**Kick-off: ocean bottom seismometer lander**

A marine geology institute wants to record small earthquakes on the deep-sea floor, where it has no cables. It needs a free-falling seismometer that sinks on an expendable base, records, and at a time set on deck leaves the base behind and floats home. Plan on six a year. The recording part goes out again; only the base is lost.

What it has to do:
- Work at 5,000 m (500 bar), in sea water near 2 °C.
- Record three components of ground motion from 2 to 30 Hz for 30 days, at a mean of 1 W from 12 V. Nothing inside may resonate in that band.
- Record on slopes of up to 25°, and on soft mud that bears 1 kPa.
- Surface within three hours of its release.
- Stay in one piece on deck and on the crane, even if the timer runs early.

What the ship allows:
- A deck space 1.6 m across and 2.4 m high, and 325 kg in air.
- One crane hook, with snatches of 5.6 kN.

What it must fit:
- The institute's playback machines take quarter-inch instrumentation tape on 95 mm reels with an 8 mm bore.
- Its flasher and radio beacon, each with its own cells, have round bodies 34 mm across and 224 mm long. Lamp and aerial must stand clear of the water at the surface.
- Its crews clamp a level 8 mm bright rod of their own to each base.
- The clock is set and the status read with the case closed.

We have turning, milling, grinding, sheet-metal work, welding, plastics forming, 3D printing and electronics assembly in house. Our suppliers cover casting, forging, extrusion, moulding, rubber, springs, heat treatment, plating and anodising, and deep-sea catalogue parts.

The designer's answer:

Three cases rule this design. At 5,000 m the sea presses with 50 MPa. On the hook the lander pulls with 5.6 kN, and in the same snatch its base, about 100 kg of steel, pulls on the latch with 2 kN. On the bottom nothing may rattle between 2 and 30 Hz. Behind all three stands lift: whatever comes home must float.

**Lift decides the layout**

Two 95 mm reels side by side need 195 mm, so the instruments want a round case with a bore of some 225 mm. One glass sphere of 404 mm inside is tempting, but a 222 mm stack has only 337 mm of height in it, and my chassis alone is 427 mm long. I take an upright tube, 280 mm outside, 228 mm inside and 900 mm long.

The tube is weakest at its seal lands, bored to 234 mm. Hoop stress there is 2 × 50 × 140² / (140² − 117²) = 332 MPa, or 288 MPa combined with the axial stress. 6061-T6 yields at 276 MPa and fails. Thickened for a margin of 1.4, it would weigh 23 kg more in water, which is all the lift I have. So tube and caps are 7075, bought overaged to T73, which yields near 390 MPa in the tube's wall; they are turned and hard anodised. The usual T6 is stronger, but cracks sooner in the sea.

Each cap's spigot carries two O-rings with backup rings. The tube's ends sit on 20° cones. The sealed area puts 2.15 MN on 15,700 mm² of seat, 137 MPa before friction. Three tie rods hold the caps on through disc springs, since the case shortens at depth.

A 432 mm glass sphere displaces 43.3 kg of sea water and weighs 17.7 kg, so three lift 77 kg. Foam at 0.6 kg per litre would need 180 litres and weigh about 45 kg more than the glass with its covers, which uses up the mass limit. Stacked on the case, three floats would reach 2.6 m, over the height limit. I set them round the case on a 432 mm radius, under a 12 mm aluminium top plate. I estimate 19 kg of net lift at the surface; without one sphere the capsule would stay down.

The base is a 1,250 mm steel disc, 6 mm thick, on six welded ribs. In water the lander weighs about 70 kg, so it presses with 70 × 9.81 / 1.23 = 560 Pa. Three 300 mm foot pads would press with 3.2 kPa and sink. Three stands on the disc hold rings just clear of the floats and steady them.

**Holding on and letting go**

A corroding wire link is light, but a deck test uses it up, and its time varies with the water. I use a motor, a cam and two steel dogs that reach over the capsule's lower ring. Each dog presses with 730 N through disc springs, 28 mm inside its pivot, and a 32 N spring pulls its tail inward to open it. The cam holds the tail about 54 mm below the pivot, so it carries (730 × 28 + 32 × 131) / 54 = 456 N a side.

With plain pads at a friction of 0.28, turning the cam would take 2 × 456 × 0.28 × 0.138 = 35 N m. A 35 mm roller on a 6 mm axle cuts that to 3/17.5 of it, 6 N m. Seals and thrust bearing add an estimated 2 N m. The geared motor gives 10 N m, and 15 at peak. A third dog would bring the need to 11 N m, so there are two, opposite each other, and their thrusts on the cam balance. At 24° a second the quarter turn takes 4 seconds.

The sea pushes the 11.9 mm shaft inward with 50 × 111 = 5.6 kN; a 51100 thrust bearing takes that. The shaft's seals sit in a stainless gland that unscrews from the sea side. The release has its own battery and timer, and the recorder's clock backs the timer up.

On deck a 6 mm detent pin passes through each dog and its cheeks. The dog's hole is 8 mm, so the pin is idle until the cam lets go, and then it keeps the base on. One lanyard draws both pins at the rail. A key behind the case lets the capsule seat one way round only.

The hook takes a half-round bail of 258 mm radius. With feet free to turn, its crown sees 0.182 × 5,600 × 0.258 = 263 N m. On 18 mm rod that is 459 MPa, and nearer 500 as the plate flexes. Annealed stainless would bend; hardened 42CrMo4 of this size yields at 750 MPa or more.

**Quiet inside**

Horizontal geophones work only within a few degrees of level. The three sit in a brass cradle in a two-axis gimbal that swings 30° each way. A motorised leveller would need power and a clamp; a litre of very stiff silicone oil lets the cradle settle within about a minute, yet holds it at 2 Hz and above. Greased O-rings round the can's floor and lid, and round a ring under the chassis, steady both in the tube. I estimate over 120 Hz for the can and over 70 Hz for the chassis.

The month needs 720 Wh. Forty D cells hold 900 Wh, but perhaps 630 in the cold. Forty-eight hold 1,080, or about 756. They stand in two layers at the chassis's foot, with the tape deck and three boards above.

Cables climb the chassis in notches in its discs. All leads from the lower end meet at one plug on a coiled cord, so the chassis lifts out whole. A bulkhead connector in the upper cap sets the clock. The beacons have no cable; split acetal holders grip them in the top plate.

**Making, building and servicing**

Six a year pays for no moulds. Plates are laser cut, round parts turned, and the base welded. Only the 36 float covers need a forming tool, a plug for vacuum forming. Spheres, bearings and motors are bought.

The drive and gimbal go onto the lower cap and the chassis under the upper one. The tube goes over the lower end, the chassis is plugged in and slid down, and the tie rods close the case. Cam, floats and top plate follow. The capsule is then lowered onto its base, latched and pinned. For service, three jack screws lift the upper cap; its seat is dried before the inner seal leaves the tube. The reels come out sideways between two rails.

**Check against the brief**

- Depth: to be tested under pressure; on paper the lands see 288 MPa of the 390 at yield. Spheres, beacons and connector are rated deeper.
- Thirty days at 1 W: to be tested in the cold, where I count on only 5% in hand, less the drop in the string diodes. If it falls short, the pack needs lithium cells.
- Continuous record: missed. The tape moves 0.028 mm a character, so the reel's pack, under 200 m, takes 7 million characters; three components at 60 samples a second make 467 million samples. The logger needs a larger memory, or a trigger if the institute agrees to events only.
- Three components from 2 to 30 Hz: to be tested. The geophones' own frequency is 4.5 Hz, and at 2 Hz they give only about a fifth of their full signal, so the amplifier's noise there has to be worked out.
- No resonance from 2 to 30 Hz: to be tested. The geophones' own 4.5 Hz lies in the band, so a resistor across each coil, on the amplifier board, has to damp it to 0.7 of critical, where it shows no peak; the model has none yet.
- Slope: met for recording, as the gimbal swings 30°; whether the base stays put and lets go on a slope is to be tested. Mud: met, 0.56 kPa once the ribs have sunk in.
- Release: to be tested, cold and at 500 bar; on paper it needs 8 of the motor's 10 N m.
- Surfacing: to be tested. With 186 N of lift on 0.85 m² and a drag coefficient of 1.2 it rises at 0.6 m/s, which takes 2.3 hours.
- Early timer: met until the pins are drawn at the rail; missed for the last metres on the hook, where only the cam holds the base. Before the model is released, it needs a pressure switch that keeps both clocks from starting the release motor until the lander is deeper than the hook can reach, yet lets the crew turn the cam on deck; switch and port have to be proved at 500 bar, as a switch stuck open would leave the capsule below.
- Size: met, 1.38 m across the float flanges and 2.15 m to the whip's tip.
- Mass: met at a budgeted 277 kg. A tally by assembly comes nearer 293 kg, also inside, but then a 2 g snatch is 5.75 kN, over the ship's 5.6: 8 kg must come off, or the ship must allow more.
- Snatch: to be tested; the bail has 1.5 on yield, and the whole path is to be proof loaded.
- Tape: met, quarter-inch on 95 mm reels with an 8 mm bore.
- Clock and status with the case closed: to be tested; the connector reaches the logger board, but the boards' circuits are still to be drawn.
- Rod: it fits the slit clamp block on the base; the grip is to be tested, as the block's eye closes by only hundredths of a millimetre.
- Beacons: they fit, with the lamp 290 mm above the top plate; whether lamp and aerial stay clear of the water is to be tested afloat.

Some weak spots stay open. There is no lift to spare for more payload. The bail must not take a snatch with the base plate under water, so in a swell the lander is launched on a sling from the base's three eyes. The lanyard must be pulled within 10° of level, or the pins may jam; one left in keeps the capsule below, so the crew must see both out before lowering. A dry cone raises the stress in the cap's root to about 350 MPa, so it is greased at every closing. T73 as thick as the 95 mm caps may yield at no more than that: the supplier must certify more, or the cove must grow. 7075 can crack under stress in the sea; the overaged temper, coating and anodes guard it. The capsule can't stand by itself: it tips at about 9°, so it is set down on the next base. After the last launch none is left, so each cruise carries one more of the same bases than it launches, to be lashed down in the lander's place once that is overboard. Its stowage until then is missed: at 1.25 m across it doesn't fit beside a lander in the 1.6 m deck space, and a second place has to be settled with the ship. The model still lacks the pressure switch. And with no acoustic command, nobody can call it up early.

design.py (build123d, millimetres) builds the pieces and their assembly, and ends with product, the parts list, where each made piece names the folder of its shop programs. Its other words: bodies: what moves as one, the first standing still; joins: how the copies of a body hold; joints: a tree, each at 0 in the pose drawn; after: joints that move first; holds_by: the pair that keeps a setting, or hand, or load; loose: taken away before the rest moves; stops: copies that meet at the end of a range; couples: gears, screws, belts and cables; followers: pushed along until they touch; springs: their two ends; cables: drawn only; order: each copy with the way it comes from, and how far; show: about six seconds of the product at work; comes_out: pulls right out; in_place: wound, tied or threaded where it sits; yearly: how many are made in a year; spec: the ratings, loads, sizes and flows of such a product; drives: what moves each axis. Part 1 of 4:

FILE: design.py
"""Pop-up ocean bottom seismometer: a buoyant recording capsule, latched to an expendable steel base."""

import math

from build123d import *


# Base plate and ribs
BASE_D, BASE_T = 1250, 6
RIB_H, RIB_T, RIB_END, RIB_OFFSET = 80, 5, 622, 22
RIB_L, RIB_SOLE, RIB_TOE = 600, 160, 20  # the ribs taper inward and run on under the housing, so they carry the capsule out to the lifting eyes
ROW_ANGLES = [18 + 60 * k for k in range(6)]
ROW_RADII, ROW_HOLE, EYE_HOLE = (270, 375, 480, 585), 11, 13
EYE_ANGLES = ROW_ANGLES[::2]

# Release housing: two rolled shells, with a pair of cheeks and a bridge in each gap
HOUSING_D, HOUSING_T, HOUSING_H, SHELL_GAP = 360, 8, 165, 6.5
PORT_D, PORT_Z, PORT_ANGLES = 90, 86, (60, 120)
DOG_ANGLES = (0, 180)
CHEEK_T, CHEEK_GAP, CHEEK_OUT, CHEEK_BOSS, CHEEK_HOLE = 8, 23, 190, 12, 10.1
# Cheeks and bridges are welded against a gauge, close to the capsule's pilot. They take a side knock before a jaw's springs go solid, and the cam feels under 100 N
CHEEK_PLAY = 0.4  # 0.25 once painted
CHEEK_LOW = 102  # the dog's roller passes under the cheeks
# On deck and under the crane a detent pin goes from behind through each dog and its cheeks, and keeps the base on whatever the cam does.
# The dog's hole is the wider, so the pin is idle while the cam holds; a level line on the lanyard draws both pins once the lander hangs outboard at the rail
LOCK_Y, LOCK_HOLE, LOCK_DOG_HOLE, LOCK_BOSS = -24, 6.2, 8, 9
# The lanyard lies on the plate and passes round the rear stand's outer legs, which lead its pull along the pins, so they don't cock in the cheeks
LANYARD_D, LANYARD_LIE, LANYARD_BEND = 3, (130, 200), 18
BRIDGE_H = 12  # stops the open dog
# A key behind the case enters a slot in the capsule's ring before the cam enters the housing; turned otherwise, the ring lands on it
KEY_ANGLE, KEY_W, KEY_FOOT, KEY_RISE, KEY_LEAD, KEY_SLOT, KEY_SLOT_R = 90, 16, 50, 110, 14, 16, 174
BLOCK_L, BLOCK_W, BLOCK_H, BLOCK_AT = 95, 25, 45, (-233, -35)
BLOCK_SLIT, BLOCK_SLIT_Z, BLOCK_EYE, BLOCK_EYE_X, BLOCK_SCREW_X, BLOCK_SINK, BLOCK_BOLT_PITCH = 3, 25, 8, -25, 18, (11, 7), 72

# Dogs; x is outward and y upward from the pivot
PIVOT_R, PIVOT_Z, PIVOT_D, PIVOT_HEAD = 188, 140, 10, 14
DOG_T, DOG_SWING, DOG_FOOT, JAW_UNDER, JAW_LEDGE = 20, 35, -123, 73, 83
# Each preload screw is run down until its pad touches, then half a turn on: the disc springs give 730 N, and the clip stands 0.9 off the screw.
# The pad lies so far inside the pivot that the dog opens against a friction of 0.5; acetal has 0.2
PRELOAD_X, PRELOAD_L, PRELOAD_BORE, PRELOAD_AF, PRELOAD_FLATS = -28, 20, 7, 10, 6
PRELOAD_PAD, PRELOAD_PAD_H, PRELOAD_DOME, PRELOAD_TAIL = 14, 4, 50, 3
JAW_DISCS, JAW_WASHER = dict(bore=7.2, outside=14, t=0.8, free=1.1, pressed=0.22, count=4), (7.4, 14, 1.6)  # DIN 2093 A 14
ROLLER_D, ROLLER_BORE, ROLLER_L, ROLLER_X, ROLLER_Z, ROLLER_PLAY = 35, 8, 66, -32.5, -111, 0.5  # 450 N on the cam
ROLLER_BUSH_L, ROLLER_BUSH_FLANGE, PRONG = 8, 12, 9
AXLE_BORE, AXLE_L, AXLE_Z, AXLE_NECK, AXLE_NECK_Z, AXLE_NECK_W = 6, 107, -136, 3.5, 4.5, 3
SPRING_D, SPRING_WIRE, SPRING_COILS, SPRING_FREE = 14, 1.5, 82, 146  # one for each dog: 32 N shut, 14 N open
LUG_AT, LUG_L, LUG_H, LUG_HOLE = (-105, 30), 18, 18, 6  # where the right dog's spring is hooked to the base
WET_PLAY = 0.1  # off each shaft that runs in the sea; acetal bushes swell by 0.02 at most

# Stands and floats
FLOAT_R, FLOAT_ANGLES = 432, (90, 210, 330)
LEG_R, LEG_D, LEG_L, LEG_FOOT, LEG_STUD, LEG_ANGLES = 183, 20, 765, 16, 42, (180, 60, 300)
STAND_OD, STAND_ID, STAND_T = 394, 342, 8
SPHERE_D, SPHERE_WALL, SPHERE_BAND_W, SPHERE_BAND_T = 432, 14, 50, 1
COVER_D, COVER_T, COVER_H, NECK_D, CROWN_D, DISH_D, DISH_FLOOR_D, DISH_Z = 445.4, 4.2, 232, 304, 290, 172, 148, 221.5
SPHERE_PAD_OD, SPHERE_PAD_ID, SPHERE_PAD_T = 80, 56, 4  # the glass lies between two rubber rings, 2.5 clear of its cover
FLANGE_W, FLANGE_NARROW, FLANGE_CORNER, FLANGE_PITCH, FLANGE_OUTER_BOLT = 550, 494, 25, 495, 236
MOUNT_HOLE, MOUNT_PITCH, FLOOD_R, VENT_R, VENT_D = 11.1, 127, 117, 50, 9
RETAINER_OD, RETAINER_ID, RETAINER_T = 258, 206, 8  # inside the upper cover

# Pressure case
TUBE_OD, TUBE_L, TUBE_CHAMFER = 280, 900, 2
# Land and spigot are 234 H8/d8 once anodised, which leaves 0.17 to 0.31 of play; each is turned to the middle of its field, less the coat's growth
COAT_GROWTH, LAND_COATED, SPIGOT_COATED = 0.02, 234.04, 233.8
LAND_D, SPIGOT_D, SPIGOT_L = LAND_COATED + 2 * COAT_GROWTH, SPIGOT_COATED - 2 * COAT_GROWTH, 40
TUBE_ID, LAND_L, LAND_LEAD, LAND_LEAD_L, BORE_LEAD_L = 228, 70, 1.5, 4, 8  # the bore as sold, and seal lands that clean it up by 3 a side
# Each end of the tube sits on a greased cone, which props it against the sea and so keeps it from bending the spigot.
# A wide cove runs from the cone into the spigot: at 500 bar it carries 250 to 280 MPa, and the tube's wall 270
SEAT_CONE, COVE_R, COVE_END_R = 20, 12, 2
TUBE_DISH = 0.2  # the ends are hollower than the cones by as much as the caps dish at 500 bar, so the whole seat bears, at a mean of 130 MPa
CAP_T, CAP_FLANGE, CAP_BODY, CAP_SKIRT, CAP_FLAT, CAP_FILLET = 55, 17, 254, 35, 190, 3
SEAL_ID, CORD, GROOVE_W, GROOVE_D, SEAL_HEIGHTS = 228.2, 3.53, 5.8, 228.6, (25.5, 34.1)  # AS568-270 O-rings, 90 Shore, each with a backup ring on its dry side
# After a dive the upper cap is jacked up 15 mm, and its seat and cove are blown dry before the inner seal leaves the land
JACK_R, JACK_ANGLES, CAP_EYE_DEEP = 133.5, (0, 120, 240), 18  # three nylon-tipped M6 screws push a cap out, and an M10 eye lifts the upper one
DOWEL_R, DOWEL_D, DOWEL_L, DOWEL_HOLE, DOWEL_HOLE_DEEP = 134, 6, 26, 6.2, 7  # clocks the cam to the key, and takes the motor's torque
RING_H, RING_LIP, RING_BORE, RING_SEAT, RING_MOUTH, RING_MOUTH_H = 35, 8, 256, 280.6, 288, 10
LIP_CHAMFER = 2  # clears the cap's fillet
UPPER_RING_D, PILOT_D, PILOT_H, PILOT_LEAD = 350, 340, 12, 8
RING_BEVEL, RING_BEVEL_ANGLE = 8, 30  # throws an opening dog outward
# The feet guard the cam while the capsule hangs on the hook. Its stand is the next base, lashed to the deck by its eyes: it is latched and pinned there before the hook comes off
FOOT_R, FOOT_D, FOOT_L, FOOT_TIP, FOOT_TAPER, FOOT_STUD = 150, 20, 94, 12, 14, 15  # they reach 15 below the cam's screws
FOOT_ANGLES = (55, 125, 205, 260, 280, 335)  # clear of dogs, rods and the front ports
ROD_R, ROD_D, ROD_ANGLES, ROD_FOOT, ROD_HEAD, ROD_PLAIN, ROD_IN_NUT, TOMMY_D, TOMMY_Z = 160, 16, (30, 150, 270), 30, 63, 38, 22, 5, 14
PILLAR_AF, PILLAR_H = 30, 49
# Drawn down onto the ring, each pillar nut presses its disc springs 2.5 mm, to 2.7 kN; at depth the case is 1.1 mm shorter, and 1.5 kN a rod are left
ROD_DISCS, ROD_WASHER, ROD_POCKET = dict(bore=12.2, outside=25, t=1.5, free=2.05, pressed=0.41, count=6), (12.2, 25, 3), 25.5  # DIN 2093 A 25
PORT_R, CASE_PORT_ANGLES, CASE_PORT_DEEP, CASE_PORT_WAY = 72, (210, 330), 16, 10  # M12 x 1.5 ports
ANODE_D, ANODE_T, RING_ANODE_R, PLATE_ANODE_R, PLATE_ANODE_ANGLE = 36, 10, 162, 272, 300
CAP_ANODE_AT = (0, -60)  # each cap has its own anode, screwed into a bare thread
# A leaf on the lower cap bears on a bare band in the tube, inside the seals, and so joins the tube to that cap's anode
LEAF_R, LEAF_ANGLE, LEAF_W, LEAF_T, LEAF_BEND, LEAF_HEEL, LEAF_FOOT, LEAF_RISE, LEAF_LEAN, LEAF_TIP = 98, 90, 10, 0.3, 1.5, 6, 10, 7, 30, 7

# Top plate, bail and beacons
# The bail recovers the capsule, and lifts the whole lander in air; in a swell the lander is launched on a 3 m three-leg sling from the base's eyes.
# The bail's washers sit on bare metal, so the plate's anode guards it where the hook scrapes off its zinc
PLATE_T, PLATE_EDGE, ARM_R, WAIST_R, ARM_HOLE, WINDOW_D, WINDOW_R = 12, 3, 145, 322, 190, 230, 162
BAIL_R, BAIL_ANGLE, BAIL_RISE, BAIL_BELOW = 258, 60, 20, 39
BAIL_D = 18
BAIL_PITCH, BAIL_THREAD, BAIL_THIN_NUT = 1.5, 54, 9  # M18 x 1.5: the fine thread leaves a stout root where the feet bend
BEACON_R, FLASHER_ANGLE, RADIO_ANGLE, BEACON_D = 265, 270, 30, 34
BEACON_FOOT, BEACON_SHOULDER = -120, 104  # the beacons' heights count from the top plate
FLASHER_NECK, FLASHER_LENS, FLASHER_TIP = 262, 290, 342
FLASHER_SIDE, FLASHER_SIDE_D, FLASHER_SIDE_Z, FLASHER_KNOB_Z = 8, 6, 230, 185
RADIO_INSULATOR, RADIO_COIL, RADIO_WHIP, RADIO_TIP, WHIP_SOCKET = 252, 280, 465, 890, 30
HOLDER_D, HOLDER_BORE, HOLDER_UP, HOLDER_DOWN, HOLDER_FLANGE, HOLDER_FLANGE_T = 54, 34.1, 106, 100, 88, 8
HOLDER_SCREW_R, HOLDER_SCREW_ANGLES, HOLDER_SLIT, HOLDER_SLIT_L, STEADY_Z, STEADY_L = 36, (0, 120, 240), 5, 92, -88, 12
EAR_SPAN, EAR_W, EAR_H, EAR_SCREW = 76, 20, 16, 32.5

CAM_OPEN, CAM_T, CAM_Z, CAM_TURN = 86, 10, 80, 90
CAM_TIP, CAM_CORNER, CAM_WINDOW, CAM_WINDOW_X = 35, 70, 70, 80  # the rounded tips dwell 12 degrees each way
CAM_EDGE = 3  # the tilted rollers run on this lower edge; it and the rollers get waterproof grease before each dive
HUB_D, HUB_FLANGE_T, HUB_BOSS, HUB_H, HUB_SPIGOT, HUB_SPIGOT_H, HUB_SCREW_R, HUB_PIN_Z = 60, 10, 22, 30, 20, 6, 22, 20
SHAFT_D, SHAFT_END, SHAFT_L, COLLAR_D, COLLAR_T, CROSS_PIN, CROSS_PIN_L = 10, 9.98, 166, 18, 5, 4, 20
SEAL_BORE, SHAFT_TAPER = 12, 4  # the pinned end passes through the seals without touching them, and the taper opens them
GLAND_BUSH_OD, GLAND_BUSH_L, GLAND_BUSH_FLANGE = 14, 12, 20
GLAND_BORE, GLAND_GROOVE, GLAND_GROOVE_W, GLAND_DEPTHS, GLAND_CORD, BACKUP_T = 12.1, 15.2, 4, (15, 23), 2, 1.3
# The shaft's seals sit in a stainless gland, screwed in from the sea side and changed by itself; the O-ring under its head keeps the cap's bore and thread dry
GLAND_HEAD, GLAND_HEAD_H, GLAND_AF, GLAND_PILOT, GLAND_PILOT_L, GLAND_PLAY, GLAND_THREAD, GLAND_L = 42, 8, 36, 25, 20, 0.04, 24, 36  # M24 x 1.5
GLAND_SEAL_CORD, GLAND_SEAT, GLAND_SEAT_DEEP, GLAND_PILOT_DEEP, GLAND_THREAD_DEEP = 2.5, 32, 1.9, 22, 39
WELL_D, WELL_DEEP = 84.2, 15  # centres the thrust housing in the lower cap
THRUST_D, THRUST_H, THRUST_POCKET, THRUST_BORE, THRUST_SCREW_R = 84, 23, 25, 10.3, 35
END_FLOAT = 0.4  # under the collar; the coupling is tightened with the shaft pushed up against its bearing
COUPLING_D, COUPLING_L, COUPLING_SPLIT, COUPLING_PIN_Z, COUPLING_SCREW_Z = 26, 42, 17.5, 11, (25, 36)
LOBE_R, LOBE_NOSE, LOBE_H = 16, 2.5, 8.5
# Each switch sits on a slotted plate, which is slid until the switch trips 8.5 degrees before the end of the turn; the lobe then presses it 0.6 further
SWITCH_ANGLES, SWITCH_AT, SWITCH_PRESSED, SWITCH_TRAVEL = (90, 180), (-7.2, -LOBE_R - 14.2), 9.6, 10.5
SWITCH_PLATE, SWITCH_PLATE_R, SWITCH_SLOT_X, SWITCH_SLOT_PITCH, SWITCH_SET = (35, 19, 4), 30, 10, 7, 1.3  # it slides 1.3 each way
SPACER_D, SPACER_WALL, SPACER_L, MOTOR_SPACER_L, MOTOR_PLATE_T = 12, 2.5, 10, 45, 6
RELEASE_PACK, RELEASE_PACK_X, C_CELL = (52, 102), 72, 26  # eight C cells
RELEASE_TRAY_W, RELEASE_TRAY_R, RELEASE_TRAY_WINDOW = 57, 113, (48.5, 102.5)
STRAP_W, STRAP_T, STRAP_FOOT, STRAP_SCREW_Y, PAD_T, PAD_SQUEEZED = 25, 1.5, 73, 66, 10, 7

# Gimbal and its can. 1 litre of 500,000 cSt silicone oil stands round the cradle's foot and damps it by about 1 N m s: it levels within a minute,
# and from 2 Hz up it moves with the can as if clamped. The oil is left out of the drawing
POST_D, POST_L, POST_R, POST_ANGLES, POST_STUD = 16, 196, 100, (60, 180, 300), 16
# The can's floor and lid and a ring under the chassis each carry an O-ring in their rim, greased and squeezed 15% in the tube's bore.
# So held, the can sways at over 120 Hz and the chassis at over 70, clear of the 2 to 30 Hz that is recorded
RIM_D, RIM_T, RIM_GROOVE, RIM_GROOVE_W, RIM_RING_ID, RIM_CORD = 226, 8, 221.2, 5, 221, 4
CAN_WAY_R, CAN_WAY_W, CAN_CABLE_R, POST_ACCESS = 99, 11, 96, 11  # the release cable's windows, and holes over the post screws
GASKET_T, GASKET_SQUEEZED = 1.5, 1.2
CAN_OD, CAN_ID, CAN_H, CAN_SCREW_R, CAN_SCREWS, CAN_PIVOT_Z = 180, 160, 145, 85, 8, 88
LID_GLAND_R = 45
GIMBAL_SWING, FRAME_L, FRAME_T, FRAME_WINDOW, FRAME_CORNER, FRAME_FILLET = 30, 124, 20, 70, 24, 6
CRADLE_W, CRADLE_UP, CRADLE_DOWN, CRADLE_X_Z, CRADLE_Y_Z, CRADLE_SCREW_Z = 45, 36, 77, -21, -56, 20
GEOPHONE_D, GEOPHONE_L, GEOPHONE_BORE = 32, 36, 32.1
BEARING_ID, BEARING_OD, BEARING_W, BEARING_FIT, BEARING_SEAT, BEARING_RELIEF = 5, 16, 5, 15.99, 4.5, 11  # 625 in an N7 seat
TRUNNION_TIP, TRUNNION_HEAD, TRUNNION_HEAD_H, TRUNNION_SLOT = 4.99, 12, 5, 1.5
PIVOT_SCREW_OUT = 7  # room for the lock nut

# Chassis, battery, recorder and boards
DISC_D, DISC_T, DISC_HOLE, DISC_PORT, DISC_PITCHES = 222, 8, 40, 20, (141, 153, 109)  # 3 a side clear of the tube's raw bore
STEADY_RING_ID, STEADY_RING_DROP, STEADY_RING_ANGLES = 198, 15, (60, 180, 300)
RAIL_W, RAIL_T, RAIL_R, RAIL_END, RAIL_ANGLES = 16, 6, 104, 8, (90, 210, 330)
POWER_WAY, SIGNAL_WAY, HEAD_WAY, WAY_R, WAY_W = 30, 150, 226, 101, 22  # cable notches
HANGER_R, HANGER_ANGLES = 85, (30, 150, 270)
D_CELL, PACK_H, PACK_CARD, LINER_T = 34.2, 124, 0.5, 2  # 48 D cells of the largest IEC R20 size, in two layers
PACK_R, PACK_INNER_R, PACK_OUTER, PACK_INNER, PACK_TURN = 82.5, 47, 15, 8, 18  # two rings round a middle cell
TRAY_T, TRAY_PLAY, TRAY_SCREW_R, TRAY_ANGLES, PACK_PAD_D, PACK_PAD_HOLE = 6, 0.4, 105.5, (0, 120, 240), 194, 64
STACK_X, STACK_Y = 100, 124  # pitch of the standoffs under deck and boards
DECK_D, DECK_T, DECK_RISE, REEL_PITCH, TRACK_Y = 204, 3, 70, 100, -61
GUIDE_XS, SENSOR_X, HEAD_X, CAPSTAN_X = (-38, 11), -24.5, -8, 29  # along the tape's run, into which the head stands 2
GUIDE_YS, CAPSTAN_Y = (TRACK_Y, TRACK_Y - 1.2), TRACK_Y + 1.5  # the run is bowed, so the tape wraps both guides as well as the head
REEL_D, REEL_T, REEL_BORE, TAPE_PACK, TAPE_W, TAPE_Z = 95, 12, 8, 68, 6.5, 18  # quarter inch tape
# There are 30 mm over the studs, so nuts and reels lift off and come out between the two front rails with the chassis whole
SPINDLE_NECK, SPINDLE_GAP, SPINDLE_PLATTER, SPINDLE_PLATTER_T, SPINDLE_STUD, SPINDLE_SCREW_Z, SPINDLE_BORE_L = 11, 0.5, 36, 3, 9, 4.5, 10.5
# Each reel is pressed onto a felt with 4 N and slips at 0.02 N m, so the tape's tension stays between 0.4 and 1.3 N, at its end too
FELT_T, CLUTCH_D, CLUTCH_WIRE, CLUTCH_COILS, CLUTCH_FREE, CLUTCH_L = 2, 11, 0.6, 3, 19, 7
CAPSTAN_D, CAPSTAN_NECK_L, CAPSTAN_L = 10, 11, 25  # 38 rpm give 20 mm/s
PINCH_D, PINCH_T, PINCH_ARM, PINCH_W, PINCH_TAIL, PINCH_LIFT, PINCH_STOP = 20, 12, 24, 11, 12, 8, 6.4  # 5 N on the capstan
PINCH_ARM_T = 11.9  # faced, for 0.2 of end play under its screw
PINCH_SPRING_D, PINCH_WIRE, PINCH_COILS, PINCH_FREE, PINCH_SPAN, PINCH_HOOK_H = 5, 0.6, 20, 20, 36, 7  # under the deck
SHOULDER_D, SHOULDER_HEAD, SHOULDER_HEAD_H, SHOULDER_STUD = 5.5, 11, 2.4, 6  # DIN 923 M4
GUIDE_D, GUIDE_WAIST, GUIDE_H, HEAD_SIZE, HEAD_PITCH, SENSOR_SIZE = 12, 10, 24, (18, 14, 24), 10, (8, 8, 22)
BOARD_T, BOARD_SIZE, BOARD_HOLE, BOARD_RISE, BOARD_PITCH = 1.6, (116, 140), 4.3, 10, 30
RELEASE_BOARD_SIZE, RELEASE_BOARD_HOLES, RELEASE_BOARD_X = (46, 120), (32, 106), -67
LINK_D, LINK_L, LINK_OUT = 15, 44, 22  # the plug and the socket that join the chassis to the lower end
P_CLIP_W, P_CLIP_T, P_CLIP_LINER, P_CLIP_HOLE, P_CLIP_REACH, P_CLIP_END = 12, 0.8, 1.5, 5.3, 14.5, 20.5
BATTERY_PLUG_PITCH = 3.96  # the batteries have JST VH plugs, which fit none of the XH sockets of motors and switches
SOCKETS = {  # where each board's keyed sockets stand
    "amplifier": {"vertical": (-51, 44), "north": (-51, 30), "east": (-51, 16), "logger": (-51, -8)},
    "logger": {"amplifier": (-51, -8), "deck": (-51, -38), "tape": (51, -20), "release": (-51, 44)},
    "tape": {"head": (-51, -38), "sensor": (-51, -16), "logger": (51, -20), "battery": (51, 44), "supply": (51, 30), "take-up": (51, 16), "capstan": (51, 2)},
    "release": {"battery": (0, -54), "motor": (16, -36), "open": (16, 20), "locked": (16, 36), "logger": (0, 54)},
}

# Standard parts
PITCH = {2: 0.4, 2.5: 0.45, 3: 0.5, 4: 0.7, 5: 0.8, 6: 1, 8: 1.25, 10: 1.5, 12: 1.75, 16: 2}
CLEAR = {2.5: 2.9, 3: 3.4, 4: 4.5, 5: 5.5, 6: 6.6, 8: 9, 12: 13, 16: 17, 18: 20}
CAP_HEAD = {2: (3.8, 1.5), 2.5: (4.5, 2), 3: (5.5, 2.5), 4: (7, 3), 5: (8.5, 4), 6: (10, 5), 8: (13, 6)}  # diameter, key
HEXAGON = {4: (7, 2.8, 3.2), 5: (8, 3.5, 4.7), 8: (13, 5.3, 6.8), 12: (18, 7.5, 10.8), 16: (24, 10, 14.8), 18: (27, 11.5, 13)}  # flats, head, nut
LOCK_NUT = {4: 5, 5: 6.2, 8: 9.2, 18: 18.5}  # height with the nylon ring
WASHER = {8: (8.4, 16, 1.6), 12: (13, 24, 2.5), 18: (19, 34, 3)}
RELIEF = {5: (3.7, 1.6), 8: (6.2, 2.65), 12: (9.4, 4), 16: (13, 4), 24: (21.7, 4)}  # DIN 76 thread reliefs: diameter, width
FINE_PITCH, COUNTERSINK = 1.5, 9.2
CLIP_GROOVE, PAD_GROOVE = (8, 1.1), (5, 0.75)  # diameter and width, for DIN 6799 clips 8 and 5
E_CLIP = {8: (16, 1), 5: (11, 0.7)}  # outside, thickness
BUSH_OD, BUSH_L, BUSH_FLANGE, BUSH_T = 12, 10, 18, 1
RELEASE_MOTOR = dict(d=56, gear=75, can_d=36, can=50, shaft=12, flat=11, cut=25, out=32, boss=32, boss_h=4, pcd=44, screw=5, deep=10)
PILOT_PLAY = 0.1  # round a motor's boss
DECK_MOTOR = dict(d=22, gear=21.7, can_d=21.9, can=32, shaft=4, flat=3.5, cut=8, out=12, boss=12, boss_h=2, pcd=17, screw=2.5, deep=4)
SWITCH_SIZE, SWITCH_BELOW, SWITCH_PITCH, SWITCH_HINGE, SWITCH_LEVER, SWITCH_LIFT = (19.8, 10.2, 6.4), 2.9, 9.5, (-8.6, 7.6), 16, 12.5

# Detent pin 6 x 40 with its ring; a pull of 20 N presses the ball in
DETENT_D, DETENT_GRIP, DETENT_TIP, DETENT_BALL, DETENT_OUT = 6, 40, 7, 2.5, 0.55
DETENT_SHOULDER, DETENT_SHOULDER_T, DETENT_TAB, DETENT_TAB_T = 10, 2, 8, 3.5
DETENT_EYE, DETENT_EYE_Z, DETENT_WIRE, DETENT_RING = 2.5, 7.25, 1.5, 25

# Thrust bearing 51100
AXIAL_BORE = 10  # bore of the shaft washer
AXIAL_OD = 24  # outside diameter of the housing washer
AXIAL_H = 9  # height
AXIAL_HB = 11  # bore of the housing washer, clear of the shaft
AXIAL_R = 0.3  # smallest corner radius of the washers
AXIAL_BALL = 4.762  # ball diameter
AXIAL_N = 10  # balls

# Heights above the floor, and sizes that follow from others
Z_BASE = RIB_H + BASE_T
Z_SEAT = Z_BASE + HOUSING_H
Z_TUBE = Z_SEAT + RING_LIP + CAP_FLANGE
Z_TUBE_TOP = Z_TUBE + TUBE_L
Z_UPPER_RING = Z_TUBE_TOP + CAP_FLANGE + RING_LIP
Z_PLATE = Z_UPPER_RING + PILLAR_H
Z_TOP = Z_PLATE + PLATE_T
Z_FLOAT = Z_PLATE - COVER_H
Z_STAND = Z_BASE + LEG_FOOT + LEG_L
Z_ROD = Z_SEAT + RING_H + WASHER[12][2]
ROD_L = Z_UPPER_RING + ROD_IN_NUT - ROD_HEAD - Z_ROD
Z_HUB = Z_BASE + CAM_Z + CAM_T
Z_INSIDE = Z_TUBE + SPIGOT_L
Z_WELL = Z_INSIDE - WELL_DEEP
Z_GLAND = Z_TUBE - CAP_T - GLAND_HEAD_H
SEAT_OUT, SEAT_IN, SEAT_SLOPE = TUBE_OD / 2 - TUBE_CHAMFER, LAND_D / 2 + LAND_LEAD, math.tan(math.radians(SEAT_CONE))
SEAT_RISE = (SEAT_OUT - SEAT_IN) * SEAT_SLOPE
COVE_X, COVE_Z = SEAT_IN + COVE_R * math.sin(math.radians(SEAT_CONE)), SEAT_RISE + COVE_R * math.cos(math.radians(SEAT_CONE))  # its centre
CHEEK_IN = PILOT_D / 2 + CHEEK_PLAY
JOURNAL_D, AXLE_D, PIN_D, STEM_D = (bore - WET_PLAY for bore in (SEAL_BORE, AXLE_BORE, PIVOT_D, PRELOAD_BORE))
JOURNAL_Z = HUB_H + 1 + SHAFT_TAPER
CAM_LOCKED = PIVOT_R + ROLLER_X - ROLLER_D / 2
DOG_SHOULDER = (CHEEK_IN - PIVOT_R) * math.sin(math.radians(DOG_SWING)) + (HOUSING_H - BRIDGE_H - PIVOT_Z) * math.cos(math.radians(DOG_SWING))
JAW_STACK, ROD_STACK = (discs["count"] * (discs["free"] - discs["pressed"]) + 2 * washer[2] for discs, washer in ((JAW_DISCS, JAW_WASHER), (ROD_DISCS, ROD_WASHER)))
PRELOAD_Z = PRELOAD_PAD_H + JAW_STACK
PAD_CLIP_Z = PRELOAD_Z + PRELOAD_L + JAW_DISCS["count"] * JAW_DISCS["pressed"]
COLLAR_Z = Z_WELL + BUSH_T + END_FLOAT - Z_HUB
THRUST_DEEP = BUSH_T + END_FLOAT + COLLAR_T + AXIAL_H
Z_THRUST = Z_WELL + THRUST_H
Z_SWITCH = Z_THRUST + SWITCH_PLATE[2]
Z_COUPLING = Z_THRUST + 1
Z_MOTOR = Z_THRUST + MOTOR_SPACER_L + MOTOR_PLATE_T
Z_STRAP = Z_INSIDE + TRAY_T
STRAP_H, STRAP_SPAN = RELEASE_PACK[0] + PAD_SQUEEZED - TRAY_T, RELEASE_PACK[1] + 1
Z_FLOOR = Z_INSIDE + POST_L
Z_CAN = Z_FLOOR + RIM_T + GASKET_SQUEEZED
Z_GIMBAL = Z_CAN + CAN_PIVOT_Z
Z_LID = Z_CAN + CAN_H + GASKET_SQUEEZED
TRUNNION_L = (CAN_OD - FRAME_L) / 2 - (BEARING_W - BEARING_SEAT)
FRAME_W = CRADLE_W + CAN_OD - FRAME_L
FRAME_STOP = (CRADLE_W + FRAME_T * math.sin(math.radians(GIMBAL_SWING))) / math.cos(math.radians(GIMBAL_SWING))
STOP_RISE = (FRAME_T + BEARING_ID) / 2 / math.cos(math.radians(GIMBAL_SWING))
Z_HANGER = Z_TUBE_TOP - SPIGOT_L - SPACER_L
Z_DISCS = [Z_HANGER - DISC_T - sum(DISC_PITCHES[k:]) for k in range(4)]
RAIL_L = sum(DISC_PITCHES) + DISC_T + 2 * RAIL_END
RAIL_HOLES = [z - Z_DISCS[0] + RAIL_END + DISC_T / 2 for z in Z_DISCS]
Z_STEADY_RING = Z_DISCS[0] - STEADY_RING_DROP - RIM_T
Z_PACK = Z_DISCS[0] + DISC_T + LINER_T
Z_DECK = Z_DISCS[1] + DISC_T + DECK_RISE
Z_SPINDLE = Z_DECK + DECK_T + SPINDLE_GAP
SPINDLE_SEAT = TAPE_Z - REEL_T / 2 - FELT_T - SPINDLE_GAP
SPINDLE_TOP = SPINDLE_SEAT + FELT_T + REEL_T + WASHER[8][2] + CLUTCH_L
PINCH_SPRING_L = PINCH_SPAN - 3
Z_BOARDS = [Z_DISCS[2] + DISC_T + BOARD_RISE + k * (BOARD_PITCH + BOARD_T) for k in range(3)]
Z_RELEASE_BOARD = Z_INSIDE + BOARD_RISE
SPRING_RUN = Vector(LUG_AT) - Vector(PIVOT_R + ROLLER_X, 0)
SPRING_L = SPRING_RUN.length - AXLE_NECK / 2
Z_SPRING = Z_BASE + PIVOT_Z + AXLE_Z + AXLE_NECK_Z
PIVOT_GRIP = CHEEK_GAP + 2 * CHEEK_T + 1
FORK_LOW, FORK_HIGH = ROLLER_Z - BUSH_T - ROLLER_PLAY, ROLLER_Z + ROLLER_L + BUSH_T + ROLLER_PLAY

UP, DOWN = (Align.CENTER, Align.CENTER, Align.MIN), (Align.CENTER, Align.CENTER, Align.MAX)
CUT = Mode.SUBTRACT
FLIP, OUTWARD, UPRIGHT = Rot(180, 0, 0), Rot(0, 90, 0), Rot(90, 0, 0)


def polar(radius, angle):
    return radius * math.cos(math.radians(angle)), radius * math.sin(math.radians(angle))


def around(radius, angles, z=0):
    """Places on a circle, each with its x axis pointing outward."""
    return [Rot(0, 0, angle) * Pos(radius, 0, z) for angle in angles]


def grid(x_pitch, y_pitch, z=0):
    return [Pos(x * x_pitch / 2, y * y_pitch / 2, z) for x in (-1, 1) for y in (-1, 1)]


def rims(part, radius, z=None):
    """The circular edges of that radius about the z axis, at one height or at all."""
    circles = [e for e in part.edges().filter_by(GeomType.CIRCLE) if abs(e.radius - radius) < 1e-3 and math.hypot(e.arc_center.X, e.arc_center.Y) < 1e-3]
    return [e for e in circles if z is None or abs(e.arc_center.Z - z) < 1e-3]


def core(d, pitch=None):
    """The tap drill of a metric thread."""
    return round((d - (pitch or PITCH[d])) * 10 + 0.01) / 10


def core_depth(d, depth, pitch=None):
    return depth + 3 * (pitch or PITCH[d])


class TappedHole(BasePartObject):
    """A blind thread down the local z axis, drilled three pitches deeper."""

    def __init__(self, d, depth):
        thread = Solid.make_cylinder(d / 2, depth, Plane.XY.offset(-depth))
        drilled = Solid.make_cylinder(core(d) / 2, core_depth(d, depth), Plane.XY.offset(-core_depth(d, depth)))
        super().__init__(thread.fuse(drilled), mode=CUT)


class Groove(BasePartObject):
    """A turned groove with its floor at diameter d, from z = 0 down the local z axis."""

    def __init__(self, d, width):
        floor = Plane.XY.offset(-width)
        super().__init__(Solid.make_cylinder(2 * d, width, floor).cut(Solid.make_cylinder(d / 2, width, floor)), mode=CUT)


QUARTERS, DIAGONALS = (0, 90, 180, 270), (45, 135, 225, 315)
CAN_ANGLES = [(k + 0.5) * 360 / CAN_SCREWS for k in range(CAN_SCREWS)]
FLOATS = around(FLOAT_R, FLOAT_ANGLES)
LEGS = [stand * leg for leg in around(LEG_R, LEG_ANGLES) for stand in FLOATS]  # the three inner legs come first
FLANGE_BOLTS = around(FLANGE_PITCH / 2, DIAGONALS) + around(FLANGE_OUTER_BOLT, [0])
MOUNT_HOLES = [bolt * Pos(0, side * MOUNT_PITCH / 2) for bolt in FLANGE_BOLTS[:4] for side in (-1, 1)]
BLOCK_BOLTS = [Pos(side * BLOCK_BOLT_PITCH / 2, 0) for side in (-1, 1)]
BEACONS = around(BEACON_R, (FLASHER_ANGLE, RADIO_ANGLE))
HOLDER_SCREWS = [beacon * screw for beacon in BEACONS for screw in around(HOLDER_SCREW_R, HOLDER_SCREW_ANGLES)]
BAIL_FEET = around(BAIL_R, (BAIL_ANGLE, BAIL_ANGLE + 180))
SWITCHES = [Rot(0, 0, angle + 90) * Pos(*SWITCH_AT) for angle in SWITCH_ANGLES]
SWITCH_SCREWS = [switch * Pos(side * SWITCH_PITCH / 2, 0) for switch in SWITCHES for side in (-1, 1)]
SWITCH_PLATES = [Rot(0, 0, angle + 90) * Pos(0, -SWITCH_PLATE_R) for angle in SWITCH_ANGLES]
SWITCH_PLATE_SCREWS = [plate * Pos(SWITCH_SLOT_X, side * SWITCH_SLOT_PITCH / 2) for plate in SWITCH_PLATES for side in (-1, 1)]
STRAP_SCREWS = [Pos(RELEASE_PACK_X, side * STRAP_SCREW_Y) for side in (-1, 1)]
RELEASE_BOARD_SCREWS = [Pos(RELEASE_BOARD_X, 0) * hole for hole in grid(*RELEASE_BOARD_HOLES)]
STACK = grid(STACK_X, STACK_Y)
STEADY_RING_POSTS = around(TRAY_SCREW_R, STEADY_RING_ANGLES)
REELS = around(REEL_PITCH / 2, (180, 0))
CAPSTAN, HEAD, SENSOR = Pos(CAPSTAN_X, CAPSTAN_Y), Pos(HEAD_X, TRACK_Y), Pos(SENSOR_X, TRACK_Y)
DECK_MOTORS = [*REELS, CAPSTAN]
DECK_MOTOR_SCREWS = [motor * screw for motor in DECK_MOTORS for screw in around(DECK_MOTOR["pcd"] / 2, DIAGONALS)]
GUIDES = [Pos(x, y) for x, y in zip(GUIDE_XS, GUIDE_YS)]
HEAD_SCREWS = [HEAD * Pos(side * HEAD_PITCH / 2, 0) for side in (-1, 1)]
PINCH = CAPSTAN * Pos(0, -(CAPSTAN_D + PINCH_D) / 2)
PINCH_PIVOT = PINCH * Pos(-PINCH_ARM, 0)
PINCH_HOOKS = [PINCH_PIVOT * Pos(x, -PINCH_TAIL) for x in (0, PINCH_SPAN)]  # on the arm, and on the deck
OUTER_CELLS, INNER_CELLS = (around(radius, [PACK_TURN + k * 360 / count for k in range(count)]) for radius, count in ((PACK_R, PACK_OUTER), (PACK_INNER_R, PACK_INNER)))
LUGS = [dog * Pos(*LUG_AT) * Rot(0, 0, math.degrees(math.atan2(SPRING_RUN.Y, SPRING_RUN.X))) for dog in around(0, DOG_ANGLES)]  # x points away from the dog
FEET, DOWEL, LEAF = around(FOOT_R, FOOT_ANGLES), Pos(*polar(DOWEL_R, KEY_ANGLE)), around(LEAF_R, [LEAF_ANGLE])[0]


# ---------------------------------------------------------------- the expendable base

def make_base_plate():
    with BuildPart() as plate:
        with BuildSketch():
            Circle(BASE_D / 2)
            with Locations([hole for radius in ROW_RADII for hole in around(radius, ROW_ANGLES)]):
                Circle(ROW_HOLE / 2, mode=CUT)  # let the water out as the plate lands
            with Locations(around(ROW_RADII[-1], EYE_ANGLES)):
                Circle(EYE_HOLE / 2, mode=CUT)
            with Locations(LEGS):
                Circle(CLEAR[16] / 2, mode=CUT)
            with Locations(BLOCK_AT), Locations(BLOCK_BOLTS):
                Circle(CLEAR[8] / 2, mode=CUT)
        extrude(amount=BASE_T)
    return plate.part


def make_rib():
    with BuildPart() as rib:
        with BuildSketch():
            Polygon((0, 0), (0, RIB_H), (-RIB_L, RIB_H), (-RIB_L, RIB_H - RIB_TOE), (-RIB_SOLE, 0), align=None)
        extrude(amount=RIB_T)
    return rib.part


def make_housing_shell():
    mid = (HOUSING_D - HOUSING_T) / 2
    with BuildPart() as shell:
        with BuildSketch(Plane.XZ.rotated((0, 0, SHELL_GAP))):
            with Locations((mid, HOUSING_H / 2)):
                Rectangle(HOUSING_T, HOUSING_H)
        revolve(axis=Axis.Z, revolution_arc=180 - 2 * SHELL_GAP)
        for angle in PORT_ANGLES:  # cut round in the flat, so their walls point at the axis
            for radius in (mid - 2 * HOUSING_T, mid + HOUSING_T):
                with BuildSketch(Plane((*polar(radius, angle), PORT_Z), x_dir=(0, 0, 1), z_dir=(*polar(1, angle), 0))):
                    Ellipse(PORT_D / 2, radius * math.tan(PORT_D / 2 / mid))
            loft(ruled=True, mode=CUT)
    return shell.part


def make_cheek():
    rim = HOUSING_D / 2
    with BuildPart() as cheek:
        with BuildSketch():
            Polygon((CHEEK_OUT, CHEEK_LOW), (CHEEK_OUT, PIVOT_Z), (rim, PIVOT_Z), (rim, HOUSING_H), (CHEEK_IN, HOUSING_H), (CHEEK_IN, CHEEK_LOW), align=None)
            for y, boss, hole in ((0, CHEEK_BOSS, CHEEK_HOLE), (LOCK_Y, LOCK_BOSS, LOCK_HOLE)):
                with Locations((PIVOT_R, PIVOT_Z + y)):
                    Circle(boss)
                    Circle(hole / 2, mode=CUT)
        extrude(amount=CHEEK_T)
    return cheek.part


def make_key():
    """The corner of its step, at the origin, sits on the housing's outer edge."""
    with BuildPart() as key:
        with BuildSketch():
            Polygon((0, 0), (0, -KEY_FOOT), (KEY_W, -KEY_FOOT), (KEY_W, KEY_RISE - KEY_LEAD), (0, KEY_RISE), (-HOUSING_T, KEY_RISE - KEY_LEAD), (-HOUSING_T, 0), align=None)
        extrude(amount=HOUSING_T)
    return key.part


def make_spring_lug():
    with BuildPart() as lug:
        with BuildSketch():
            Rectangle(LUG_L, LUG_H, align=(Align.MIN, Align.MIN))
            with Locations((LUG_HOLE, Z_SPRING - Z_BASE)):
                Circle(LUG_HOLE / 2, mode=CUT)
        extrude(amount=RIB_T)
    return lug.part


def make_bridge():
    with BuildPart() as bridge:
        Box(BRIDGE_H, CHEEK_GAP, HOUSING_T, align=UP)
    return bridge.part


def make_clamp_block():
    """A slit clamp beside the left dog."""
    with BuildPart() as block:
        Box(BLOCK_L, BLOCK_W, BLOCK_H, align=UP)
        with BuildSketch(Plane.XZ):
            with Locations((BLOCK_EYE_X, BLOCK_SLIT_Z)):
                Circle(BLOCK_EYE / 2)
                Rectangle(BLOCK_L, BLOCK_SLIT, align=(Align.MIN, Align.CENTER))
        extrude(amount=BLOCK_W, both=True, mode=CUT)
        with Locations((BLOCK_SCREW_X, 0, BLOCK_H)):
            Hole(3)
            Hole(CLEAR[6] / 2, BLOCK_H - BLOCK_SLIT_Z)
            Hole(BLOCK_SINK[0] / 2, BLOCK_SINK[1])
        with Locations(BLOCK_BOLTS), Locations(FLIP):
            TappedHole(8, 16)
    return block.part


def make_leg():
    with BuildPart() as leg:
        Cylinder(LEG_D / 2, LEG_L, align=UP)
        Cylinder(8, LEG_STUD, align=DOWN)  # M16
        chamfer(rims(leg, 8, -LEG_STUD), 1.5)
        Groove(*RELIEF[16])
        with Locations((0, 0, LEG_L)):
            TappedHole(8, 16)
    return leg.part


def make_stand_ring():
    with BuildPart() as ring:
        with BuildSketch():
            Circle(STAND_OD / 2)
            Circle(STAND_ID / 2, mode=CUT)
            with Locations(around(LEG_R, LEG_ANGLES)):
                Circle(CLEAR[8] / 2, mode=CUT)
        extrude(amount=STAND_T)
    return ring.part


# ---------------------------------------------------------------- the dogs

def dog_outline():
    prong, spine = ROLLER_X - PRONG, ROLLER_X + ROLLER_D / 2 + 2
    back = [(2, DOG_FOOT), (11, -10), (11, 10), (10, 62)]
    jaw = [(-12, JAW_LEDGE), (-40, JAW_LEDGE), (-40, JAW_UNDER), (-19, JAW_UNDER), (-6, 58)]
    shoulder = [(-6, 14), (-12, 4), (-12, DOG_SHOULDER), (-23, DOG_SHOULDER), (prong, -24)]
    fork = [(prong, FORK_HIGH), (spine, FORK_HIGH), (spine, FORK_LOW), (prong, FORK_LOW), (prong, DOG_FOOT)]
    with BuildSketch() as outline:
        Polygon(*back, *jaw, *shoulder, *fork, align=None)
        fillet(outline.vertices().filter_by(lambda v: (round(v.X), round(v.Y)) == jaw[-1]), 5)
    return outline.sketch


def make_dog():
    with BuildPart() as dog:
        extrude(dog_outline(), amount=DOG_T / 2, both=True)
        Hole(BUSH_OD / 2)
        with Locations((0, LOCK_Y)):
            Hole(LOCK_DOG_HOLE / 2)
        with Locations(Pos(PRELOAD_X, JAW_LEDGE) * UPRIGHT):
            Cylinder(6, JAW_LEDGE - JAW_UNDER, align=UP, mode=CUT)  # M12, for the preload screw
        with Locations(Pos(ROLLER_X, DOG_FOOT) * UPRIGHT):
            Cylinder(AXLE_BORE / 2, AXLE_Z + AXLE_L - DOG_FOOT, align=DOWN, mode=CUT)
        with Locations(Pos(ROLLER_X, AXLE_Z + AXLE_L) * Rot(-90, 0, 0)):
            Cone(AXLE_BORE / 2, 0, 0.3 * AXLE_BORE, align=UP, mode=CUT)  # the drill's point
        with Locations((ROLLER_X, (DOG_FOOT + FORK_LOW) / 2)):
            Cylinder(2, DOG_T, align=UP, mode=CUT)  # M4, locks the axle
    return dog.part


def make_dog_pin():
    with BuildPart() as pin:
        Cylinder(PIVOT_HEAD / 2, 3, align=DOWN)
        Cylinder(PIN_D / 2, PIVOT_GRIP + 4, align=UP)
        chamfer(rims(pin, PIN_D / 2, PIVOT_GRIP + 4), 1)
        with Locations((0, 0, PIVOT_GRIP + CLIP_GROOVE[1])):
            Groove(*CLIP_GROOVE)
    return pin.part


def make_roller():
    with BuildPart() as roller:
        Cylinder(ROLLER_D / 2, ROLLER_L, align=UP)
        chamfer(rims(roller, ROLLER_D / 2), 0.5)
        Hole(ROLLER_BORE / 2)
        chamfer(rims(roller, ROLLER_BORE / 2), 0.5)
    return roller.part


def make_roller_axle():
    with BuildPart() as axle:
        Cylinder(AXLE_D / 2, AXLE_L, align=UP)
        chamfer(rims(axle, AXLE_D / 2), 0.8)
        with Locations((0, 0, AXLE_NECK_Z + AXLE_NECK_W / 2)):
            Groove(AXLE_NECK, AXLE_NECK_W)  # takes the spring's hook
    return axle.part


def coil_spring(outside, wire, length):
    with BuildPart() as spring:
        Cylinder(outside / 2, length, align=UP)
        Hole(outside / 2 - wire)
    return spring.part


def make_dog_spring():
    return coil_spring(SPRING_D, SPRING_WIRE, SPRING_L)

def make_preload_screw():
    """A hollow M12 screw with two flats for a spanner."""
    with BuildPart() as screw:
        Cylinder(6, PRELOAD_L, align=UP)
        chamfer(rims(screw, 6, 0), 0.8)
        Hole(PRELOAD_BORE / 2)
        with Locations(around(PRELOAD_AF / 2, (90, 270), PRELOAD_L)):
            Box(PRELOAD_AF, PRELOAD_AF, PRELOAD_FLATS, align=(Align.MIN, Align.CENTER, Align.MAX), mode=CUT)
    return screw.part


def make_preload_pad():
    """Its dome touches z = 0; its stem guides the disc springs and slides in the screw."""
    rim, top = PRELOAD_PAD / 2, PAD_CLIP_Z + PRELOAD_TAIL
    sag = PRELOAD_DOME - math.sqrt(PRELOAD_DOME ** 2 - rim ** 2)
    with BuildPart() as pad:
        with BuildSketch(Plane.XZ):
            with BuildLine():
                RadiusArc((0, 0), (rim, sag), -PRELOAD_DOME)
                Polyline((rim, sag), (rim, PRELOAD_PAD_H), (STEM_D / 2, PRELOAD_PAD_H), (STEM_D / 2, top), (0, top), (0, 0))
            make_face()
        revolve(axis=Axis.Z)
        chamfer(rims(pad, STEM_D / 2, top), 0.5)
        with Locations((0, 0, PAD_CLIP_Z + PAD_GROOVE[1])):
            Groove(*PAD_GROOVE)
    return pad.part


# ---------------------------------------------------------------- the pressure case

def make_pressure_tube():
    land, hollow = LAND_D / 2, SEAT_RISE + TUBE_DISH
    end = [(TUBE_OD / 2, TUBE_CHAMFER), (SEAT_OUT, 0), (SEAT_IN, hollow), (land, hollow + LAND_LEAD_L), (land, LAND_L), (TUBE_ID / 2, LAND_L + BORE_LEAD_L)]
    with BuildPart() as tube:
        with BuildSketch(Plane.XZ):
            Polygon(*end, *[(radius, TUBE_L - z) for radius, z in reversed(end)], align=None)
        revolve(axis=Axis.Z)
    return tube.part


def cap_blank():
    """An end cap; the tube's outer edge stands on z = 0, and the spigot points up."""
    rim, body, spigot, neck, wall = TUBE_OD / 2, CAP_BODY / 2, SPIGOT_D / 2, COVE_X - COVE_R, COVE_Z + COVE_END_R
    with BuildPart() as cap:
        with BuildSketch(Plane.XZ) as section:
            with BuildLine():
                Polyline((neck + COVE_END_R, wall), (spigot, wall), (spigot, SPIGOT_L), (0, SPIGOT_L), (0, -CAP_T), (CAP_FLAT / 2, -CAP_T),
                         (body, -CAP_SKIRT), (body, -CAP_FLANGE), (rim, -CAP_FLANGE), (rim, -TUBE_CHAMFER), (SEAT_OUT + 1, -SEAT_SLOPE), (SEAT_IN, SEAT_RISE))
                RadiusArc((SEAT_IN, SEAT_RISE), (neck, COVE_Z), COVE_R)
                RadiusArc((neck, COVE_Z), (neck + COVE_END_R, wall), COVE_END_R)
            make_face()
            fillet(section.vertices().sort_by_distance((body, -CAP_FLANGE))[0], CAP_FILLET)
        revolve(axis=Axis.Z)
        chamfer(rims(cap, spigot, SPIGOT_L) + rims(cap, rim, -CAP_FLANGE), 1)
        with Locations([(0, 0, z + GROOVE_W / 2) for z in SEAL_HEIGHTS]):
            Groove(GROOVE_D, GROOVE_W)
        with Locations(around(JACK_R, JACK_ANGLES)):
            Hole(3)  # M6
        with Locations(Pos(*CAP_ANODE_AT, -CAP_T) * FLIP):
            TappedHole(6, 13)
    return cap.part


def make_lower_cap():
    with BuildPart() as cap:
        add(cap_blank())
        Hole(GLAND_BUSH_OD / 2)
        with Locations(Pos(0, 0, -CAP_T) * FLIP):
            Hole(GLAND_SEAT / 2, GLAND_SEAT_DEEP)
            Hole(GLAND_PILOT / 2 + COAT_GROWTH, GLAND_PILOT_DEEP)
            Hole(GLAND_THREAD / 2, GLAND_THREAD_DEEP)
            Hole(core(GLAND_THREAD, FINE_PITCH) / 2, core_depth(GLAND_THREAD, GLAND_THREAD_DEEP, FINE_PITCH))
        with Locations((0, 0, SPIGOT_L)):
            Hole(WELL_D / 2, WELL_DEEP)
        chamfer(rims(cap, WELL_D / 2, SPIGOT_L), 0.8)
        with Locations((0, 0, SPIGOT_L)):
            with Locations(around(THRUST_SCREW_R, DIAGONALS, -WELL_DEEP)):
                TappedHole(6, 18)
            with Locations(around(POST_R, POST_ANGLES)):
                TappedHole(8, POST_STUD + 2)
            with Locations([*STRAP_SCREWS, *RELEASE_BOARD_SCREWS, LEAF]):
                TappedHole(4, 10)
        with Locations(DOWEL * Pos(0, 0, -CAP_FLANGE)):
            Cylinder(DOWEL_HOLE / 2, DOWEL_HOLE_DEEP, align=UP, mode=CUT)
            with Locations((0, 0, DOWEL_HOLE_DEEP)):
                Cone(DOWEL_HOLE / 2, 0, 0.3 * DOWEL_HOLE, align=UP, mode=CUT)  # the drill's point
    return cap.part


def make_upper_cap():
    with BuildPart() as cap:
        add(cap_blank())
        with Locations(FLIP):  # it stands upside down on the tube
            with Locations(around(PORT_R, CASE_PORT_ANGLES, CAP_T)):
                Hole(CASE_PORT_WAY / 2)
                Hole(core(12, FINE_PITCH) / 2, core_depth(12, CASE_PORT_DEEP, FINE_PITCH))
                Hole(6, CASE_PORT_DEEP)
            with Locations((0, 0, CAP_T)):
                TappedHole(10, CAP_EYE_DEEP)
            with Locations(around(HANGER_R, HANGER_ANGLES, -SPIGOT_L)), Locations(FLIP):
                TappedHole(6, 19)
    return cap.part


def ring_blank(outside):
    """A clamp ring; its lip, from z = 0 up, bears on the cap's flange."""
    with BuildPart() as ring:
        Cylinder(outside / 2, RING_H, align=UP)
        chamfer(rims(ring, outside / 2), 1)
        Hole(RING_BORE / 2)
        with Locations((0, 0, RING_H)):
            Hole(RING_SEAT / 2, RING_H - RING_LIP)
            Hole(RING_MOUTH / 2, RING_MOUTH_H)
        chamfer(rims(ring, RING_SEAT / 2, RING_H - RING_MOUTH_H), 1)
        chamfer(rims(ring, RING_BORE / 2, RING_LIP), LIP_CHAMFER)
    return ring.part


def key_slot():
    with BuildSketch() as slot:
        with Locations(around(KEY_SLOT_R + KEY_SLOT, [KEY_ANGLE])):
            SlotCenterToCenter(2 * KEY_SLOT, KEY_SLOT)
    return slot.sketch


def make_lower_ring():
    rim, drop = HOUSING_D / 2, RING_BEVEL * math.tan(math.radians(RING_BEVEL_ANGLE))
    with BuildPart() as ring:
        add(ring_blank(HOUSING_D))
        with BuildSketch(Plane.XZ):
            Polygon((rim - RING_BEVEL, RING_H), (rim, RING_H - drop), (rim, RING_H), align=None)
        revolve(axis=Axis.Z, mode=CUT)
        Cylinder(PILOT_D / 2, PILOT_H, align=DOWN)  # finds the housing from 8 aside, and centres the capsule in it
        chamfer(rims(ring, PILOT_D / 2, -PILOT_H), PILOT_LEAD)
        Hole(RING_BORE / 2)
        extrude(key_slot(), amount=RING_H, both=True, mode=CUT)
        with Locations(around(ROD_R, ROD_ANGLES)):
            Hole(6)  # M12
        with Locations(DOWEL):
            Hole(DOWEL_D / 2)
        with Locations((0, 0, -PILOT_H)), Locations(FEET), Locations(FLIP):
            TappedHole(12, FOOT_STUD + 3)
    return ring.part


def make_guard_foot():
    with BuildPart() as foot:
        Cylinder(FOOT_D / 2, FOOT_L - FOOT_TAPER, align=UP)
        with Locations((0, 0, FOOT_L)):
            Cone(FOOT_D / 2, FOOT_TIP / 2, FOOT_TAPER, align=DOWN)
        Cylinder(6, FOOT_STUD, align=DOWN)  # M12
        chamfer(rims(foot, 6, -FOOT_STUD), 1.3)
        Groove(*RELIEF[12])
        with Locations(Pos(0, 0, TOMMY_Z) * OUTWARD):
            Hole(TOMMY_D / 2)
    return foot.part


def make_upper_ring():
    with BuildPart() as ring:
        add(ring_blank(UPPER_RING_D))
        with Locations(FLIP), Locations(around(ROD_R, ROD_ANGLES)):
            Hole(CLEAR[12] / 2)
            Hole(ROD_POCKET / 2, ROD_STACK)
        with Locations((-RING_ANODE_R, 0, RING_H)):
            TappedHole(6, 13)
    return ring.part


def make_tie_rod():
    with BuildPart() as rod:
        Cylinder(ROD_D / 2, ROD_L, align=UP)
        with Locations((0, 0, -ROD_FOOT)):
            Cylinder(6, ROD_FOOT + ROD_L + ROD_HEAD, align=UP)  # M12 at both ends
        chamfer(rims(rod, 6, -ROD_FOOT) + rims(rod, 6, ROD_L + ROD_HEAD), 1.3)
        Groove(*RELIEF[12])
        with Locations(Pos(0, 0, TOMMY_Z) * OUTWARD):
            Hole(TOMMY_D / 2)
    return rod.part


def make_pillar_nut():
    with BuildPart() as nut:
        with BuildSketch():
            RegularPolygon(PILLAR_AF / 2, 6, major_radius=False)
        extrude(amount=PILLAR_H)
        Hole(6)  # M12
    return nut.part


def leaf_line():
    """The middle of the bonding leaf, seen from the side; x runs outward from its screw, and its knee lies 0.2 into the tube."""
    bend, lean = LEAF_BEND + LEAF_T / 2, math.radians(LEAF_LEAN)
    x = LAND_D / 2 - LEAF_R + 0.2 - LEAF_T / 2 + bend / math.cos(lean) - bend
    z = LEAF_RISE + (x - LEAF_FOOT) / math.tan(lean)
    tip = (x - LEAF_TIP * math.sin(lean), z + LEAF_TIP * math.cos(lean))
    with BuildLine() as line:
        FilletPolyline((-LEAF_HEEL, LEAF_T / 2), (LEAF_FOOT, LEAF_T / 2), (LEAF_FOOT, LEAF_RISE), (x, z), tip, radius=bend)
    return line.wire()


def make_bonding_leaf():
    line = leaf_line()
    with BuildPart() as leaf:
        with BuildSketch(Plane.XZ):
            trace(line, line_width=LEAF_T)
        extrude(amount=LEAF_W / 2, both=True)
        Hole(CLEAR[4] / 2)
    return leaf.part


# ---------------------------------------------------------------- top plate, floats, bail and beacon holders

def plate_outline():
    arm_x, arm_y = polar(FLOAT_R, 60)
    hollow = ((WAIST_R - arm_x) ** 2 + arm_y ** 2 - ARM_R ** 2) / (2 * (ARM_R + arm_x - WAIST_R))  # radius of the sides, tangent to both arms
    arm = Vector(arm_x, arm_y)
    blend = arm + (Vector(WAIST_R + hollow, 0) - arm).normalized() * ARM_R
    reach, spread = blend.length, math.degrees(math.atan2(blend.Y, blend.X))
    with BuildSketch() as outline:
        with BuildLine():
            for angle in FLOAT_ANGLES:
                ThreePointArc(polar(reach, angle - 60 + spread), polar(FLOAT_R + ARM_R, angle), polar(reach, angle + 60 - spread))
                ThreePointArc(polar(reach, angle + 60 - spread), polar(WAIST_R, angle + 60), polar(reach, angle + 60 + spread))
        make_face()
        with Locations(around(WINDOW_R, FLOAT_ANGLES)):
            Circle(WINDOW_D / 2, mode=CUT)
        with Locations(FLOATS):
            Circle(ARM_HOLE / 2, mode=CUT)
    return outline.sketch


def make_top_plate():
    with BuildPart() as plate:
        extrude(plate_outline(), amount=PLATE_T, dir=(0, 0, 1))
        fillet(plate.edges().group_by(Axis.Z)[-1], PLATE_EDGE)
        with Locations(FLOATS), Locations(around(FLOOD_R, QUARTERS)):
            Hole(CLEAR[8] / 2)
        with Locations(BEACONS):
            Hole(HOLDER_D / 2 + 0.5)
        with Locations(HOLDER_SCREWS):
            Hole(CLEAR[5] / 2)
        with Locations(around(ROD_R, ROD_ANGLES)):
            Hole(CLEAR[12] / 2)
        with Locations(BAIL_FEET):
            Hole(CLEAR[BAIL_D] / 2)
        with Locations(polar(PLATE_ANODE_R, PLATE_ANODE_ANGLE)):
            Hole(3)  # M6
    return plate.part


def cover_form(inset):
    """All that lies under a cover's outer face (inset 0) or its inner face (inset COVER_T)."""
    ball, brim, under = COVER_D / 2, FLANGE_W / 2 + 30, -20
    neck = (NECK_D / 2, math.sqrt(ball ** 2 - (NECK_D / 2) ** 2))
    root = (math.sqrt(ball ** 2 - COVER_T ** 2), COVER_T)
    corners = [(root, 4), (neck, 35), ((CROWN_D / 2, COVER_H), 16), ((DISH_D / 2, COVER_H), 10), ((DISH_FLOOR_D / 2, DISH_Z), 6)]
    with BuildPart() as form:
        with BuildSketch(Plane.XZ) as section:
            with BuildLine():
                Polyline(*[corner for corner, _ in corners[1:]], (under, DISH_Z), (under, under), (brim, under), (brim, COVER_T), root)
                RadiusArc(root, neck, -ball)
            make_face()
            for corner, radius in corners:
                fillet(section.vertices().sort_by_distance(corner)[0], radius)
            if inset:
                offset(amount=-inset)
            split(bisect_by=Plane.YZ)
        revolve(axis=Axis.Z)
    return form.part


def flange_outline():
    with BuildSketch() as outline:
        Rectangle(FLANGE_NARROW, FLANGE_NARROW)
        Rectangle(FLANGE_W, FLANGE_W, rotation=45, mode=Mode.INTERSECT)
        fillet(outline.vertices(), FLANGE_CORNER)
    return outline.sketch


def make_cover():
    with BuildPart() as cover:
        add(cover_form(0))
        add(cover_form(COVER_T), mode=CUT)
        extrude(flange_outline(), amount=2 * COVER_H, both=True, mode=Mode.INTERSECT)
        split(bisect_by=Plane.XY.offset(-1))
        with Locations(FLANGE_BOLTS + around(FLOOD_R, QUARTERS)):
            Hole(CLEAR[8] / 2)
        with Locations(MOUNT_HOLES):
            Hole(MOUNT_HOLE / 2)
        with Locations(around(VENT_R, DIAGONALS)):
            Hole(VENT_D / 2)
    return cover.part


def make_sphere_pad():
    with BuildPart() as pad:
        Cylinder(SPHERE_PAD_OD / 2, SPHERE_PAD_T, align=UP)
        Hole(SPHERE_PAD_ID / 2)
    return pad.part
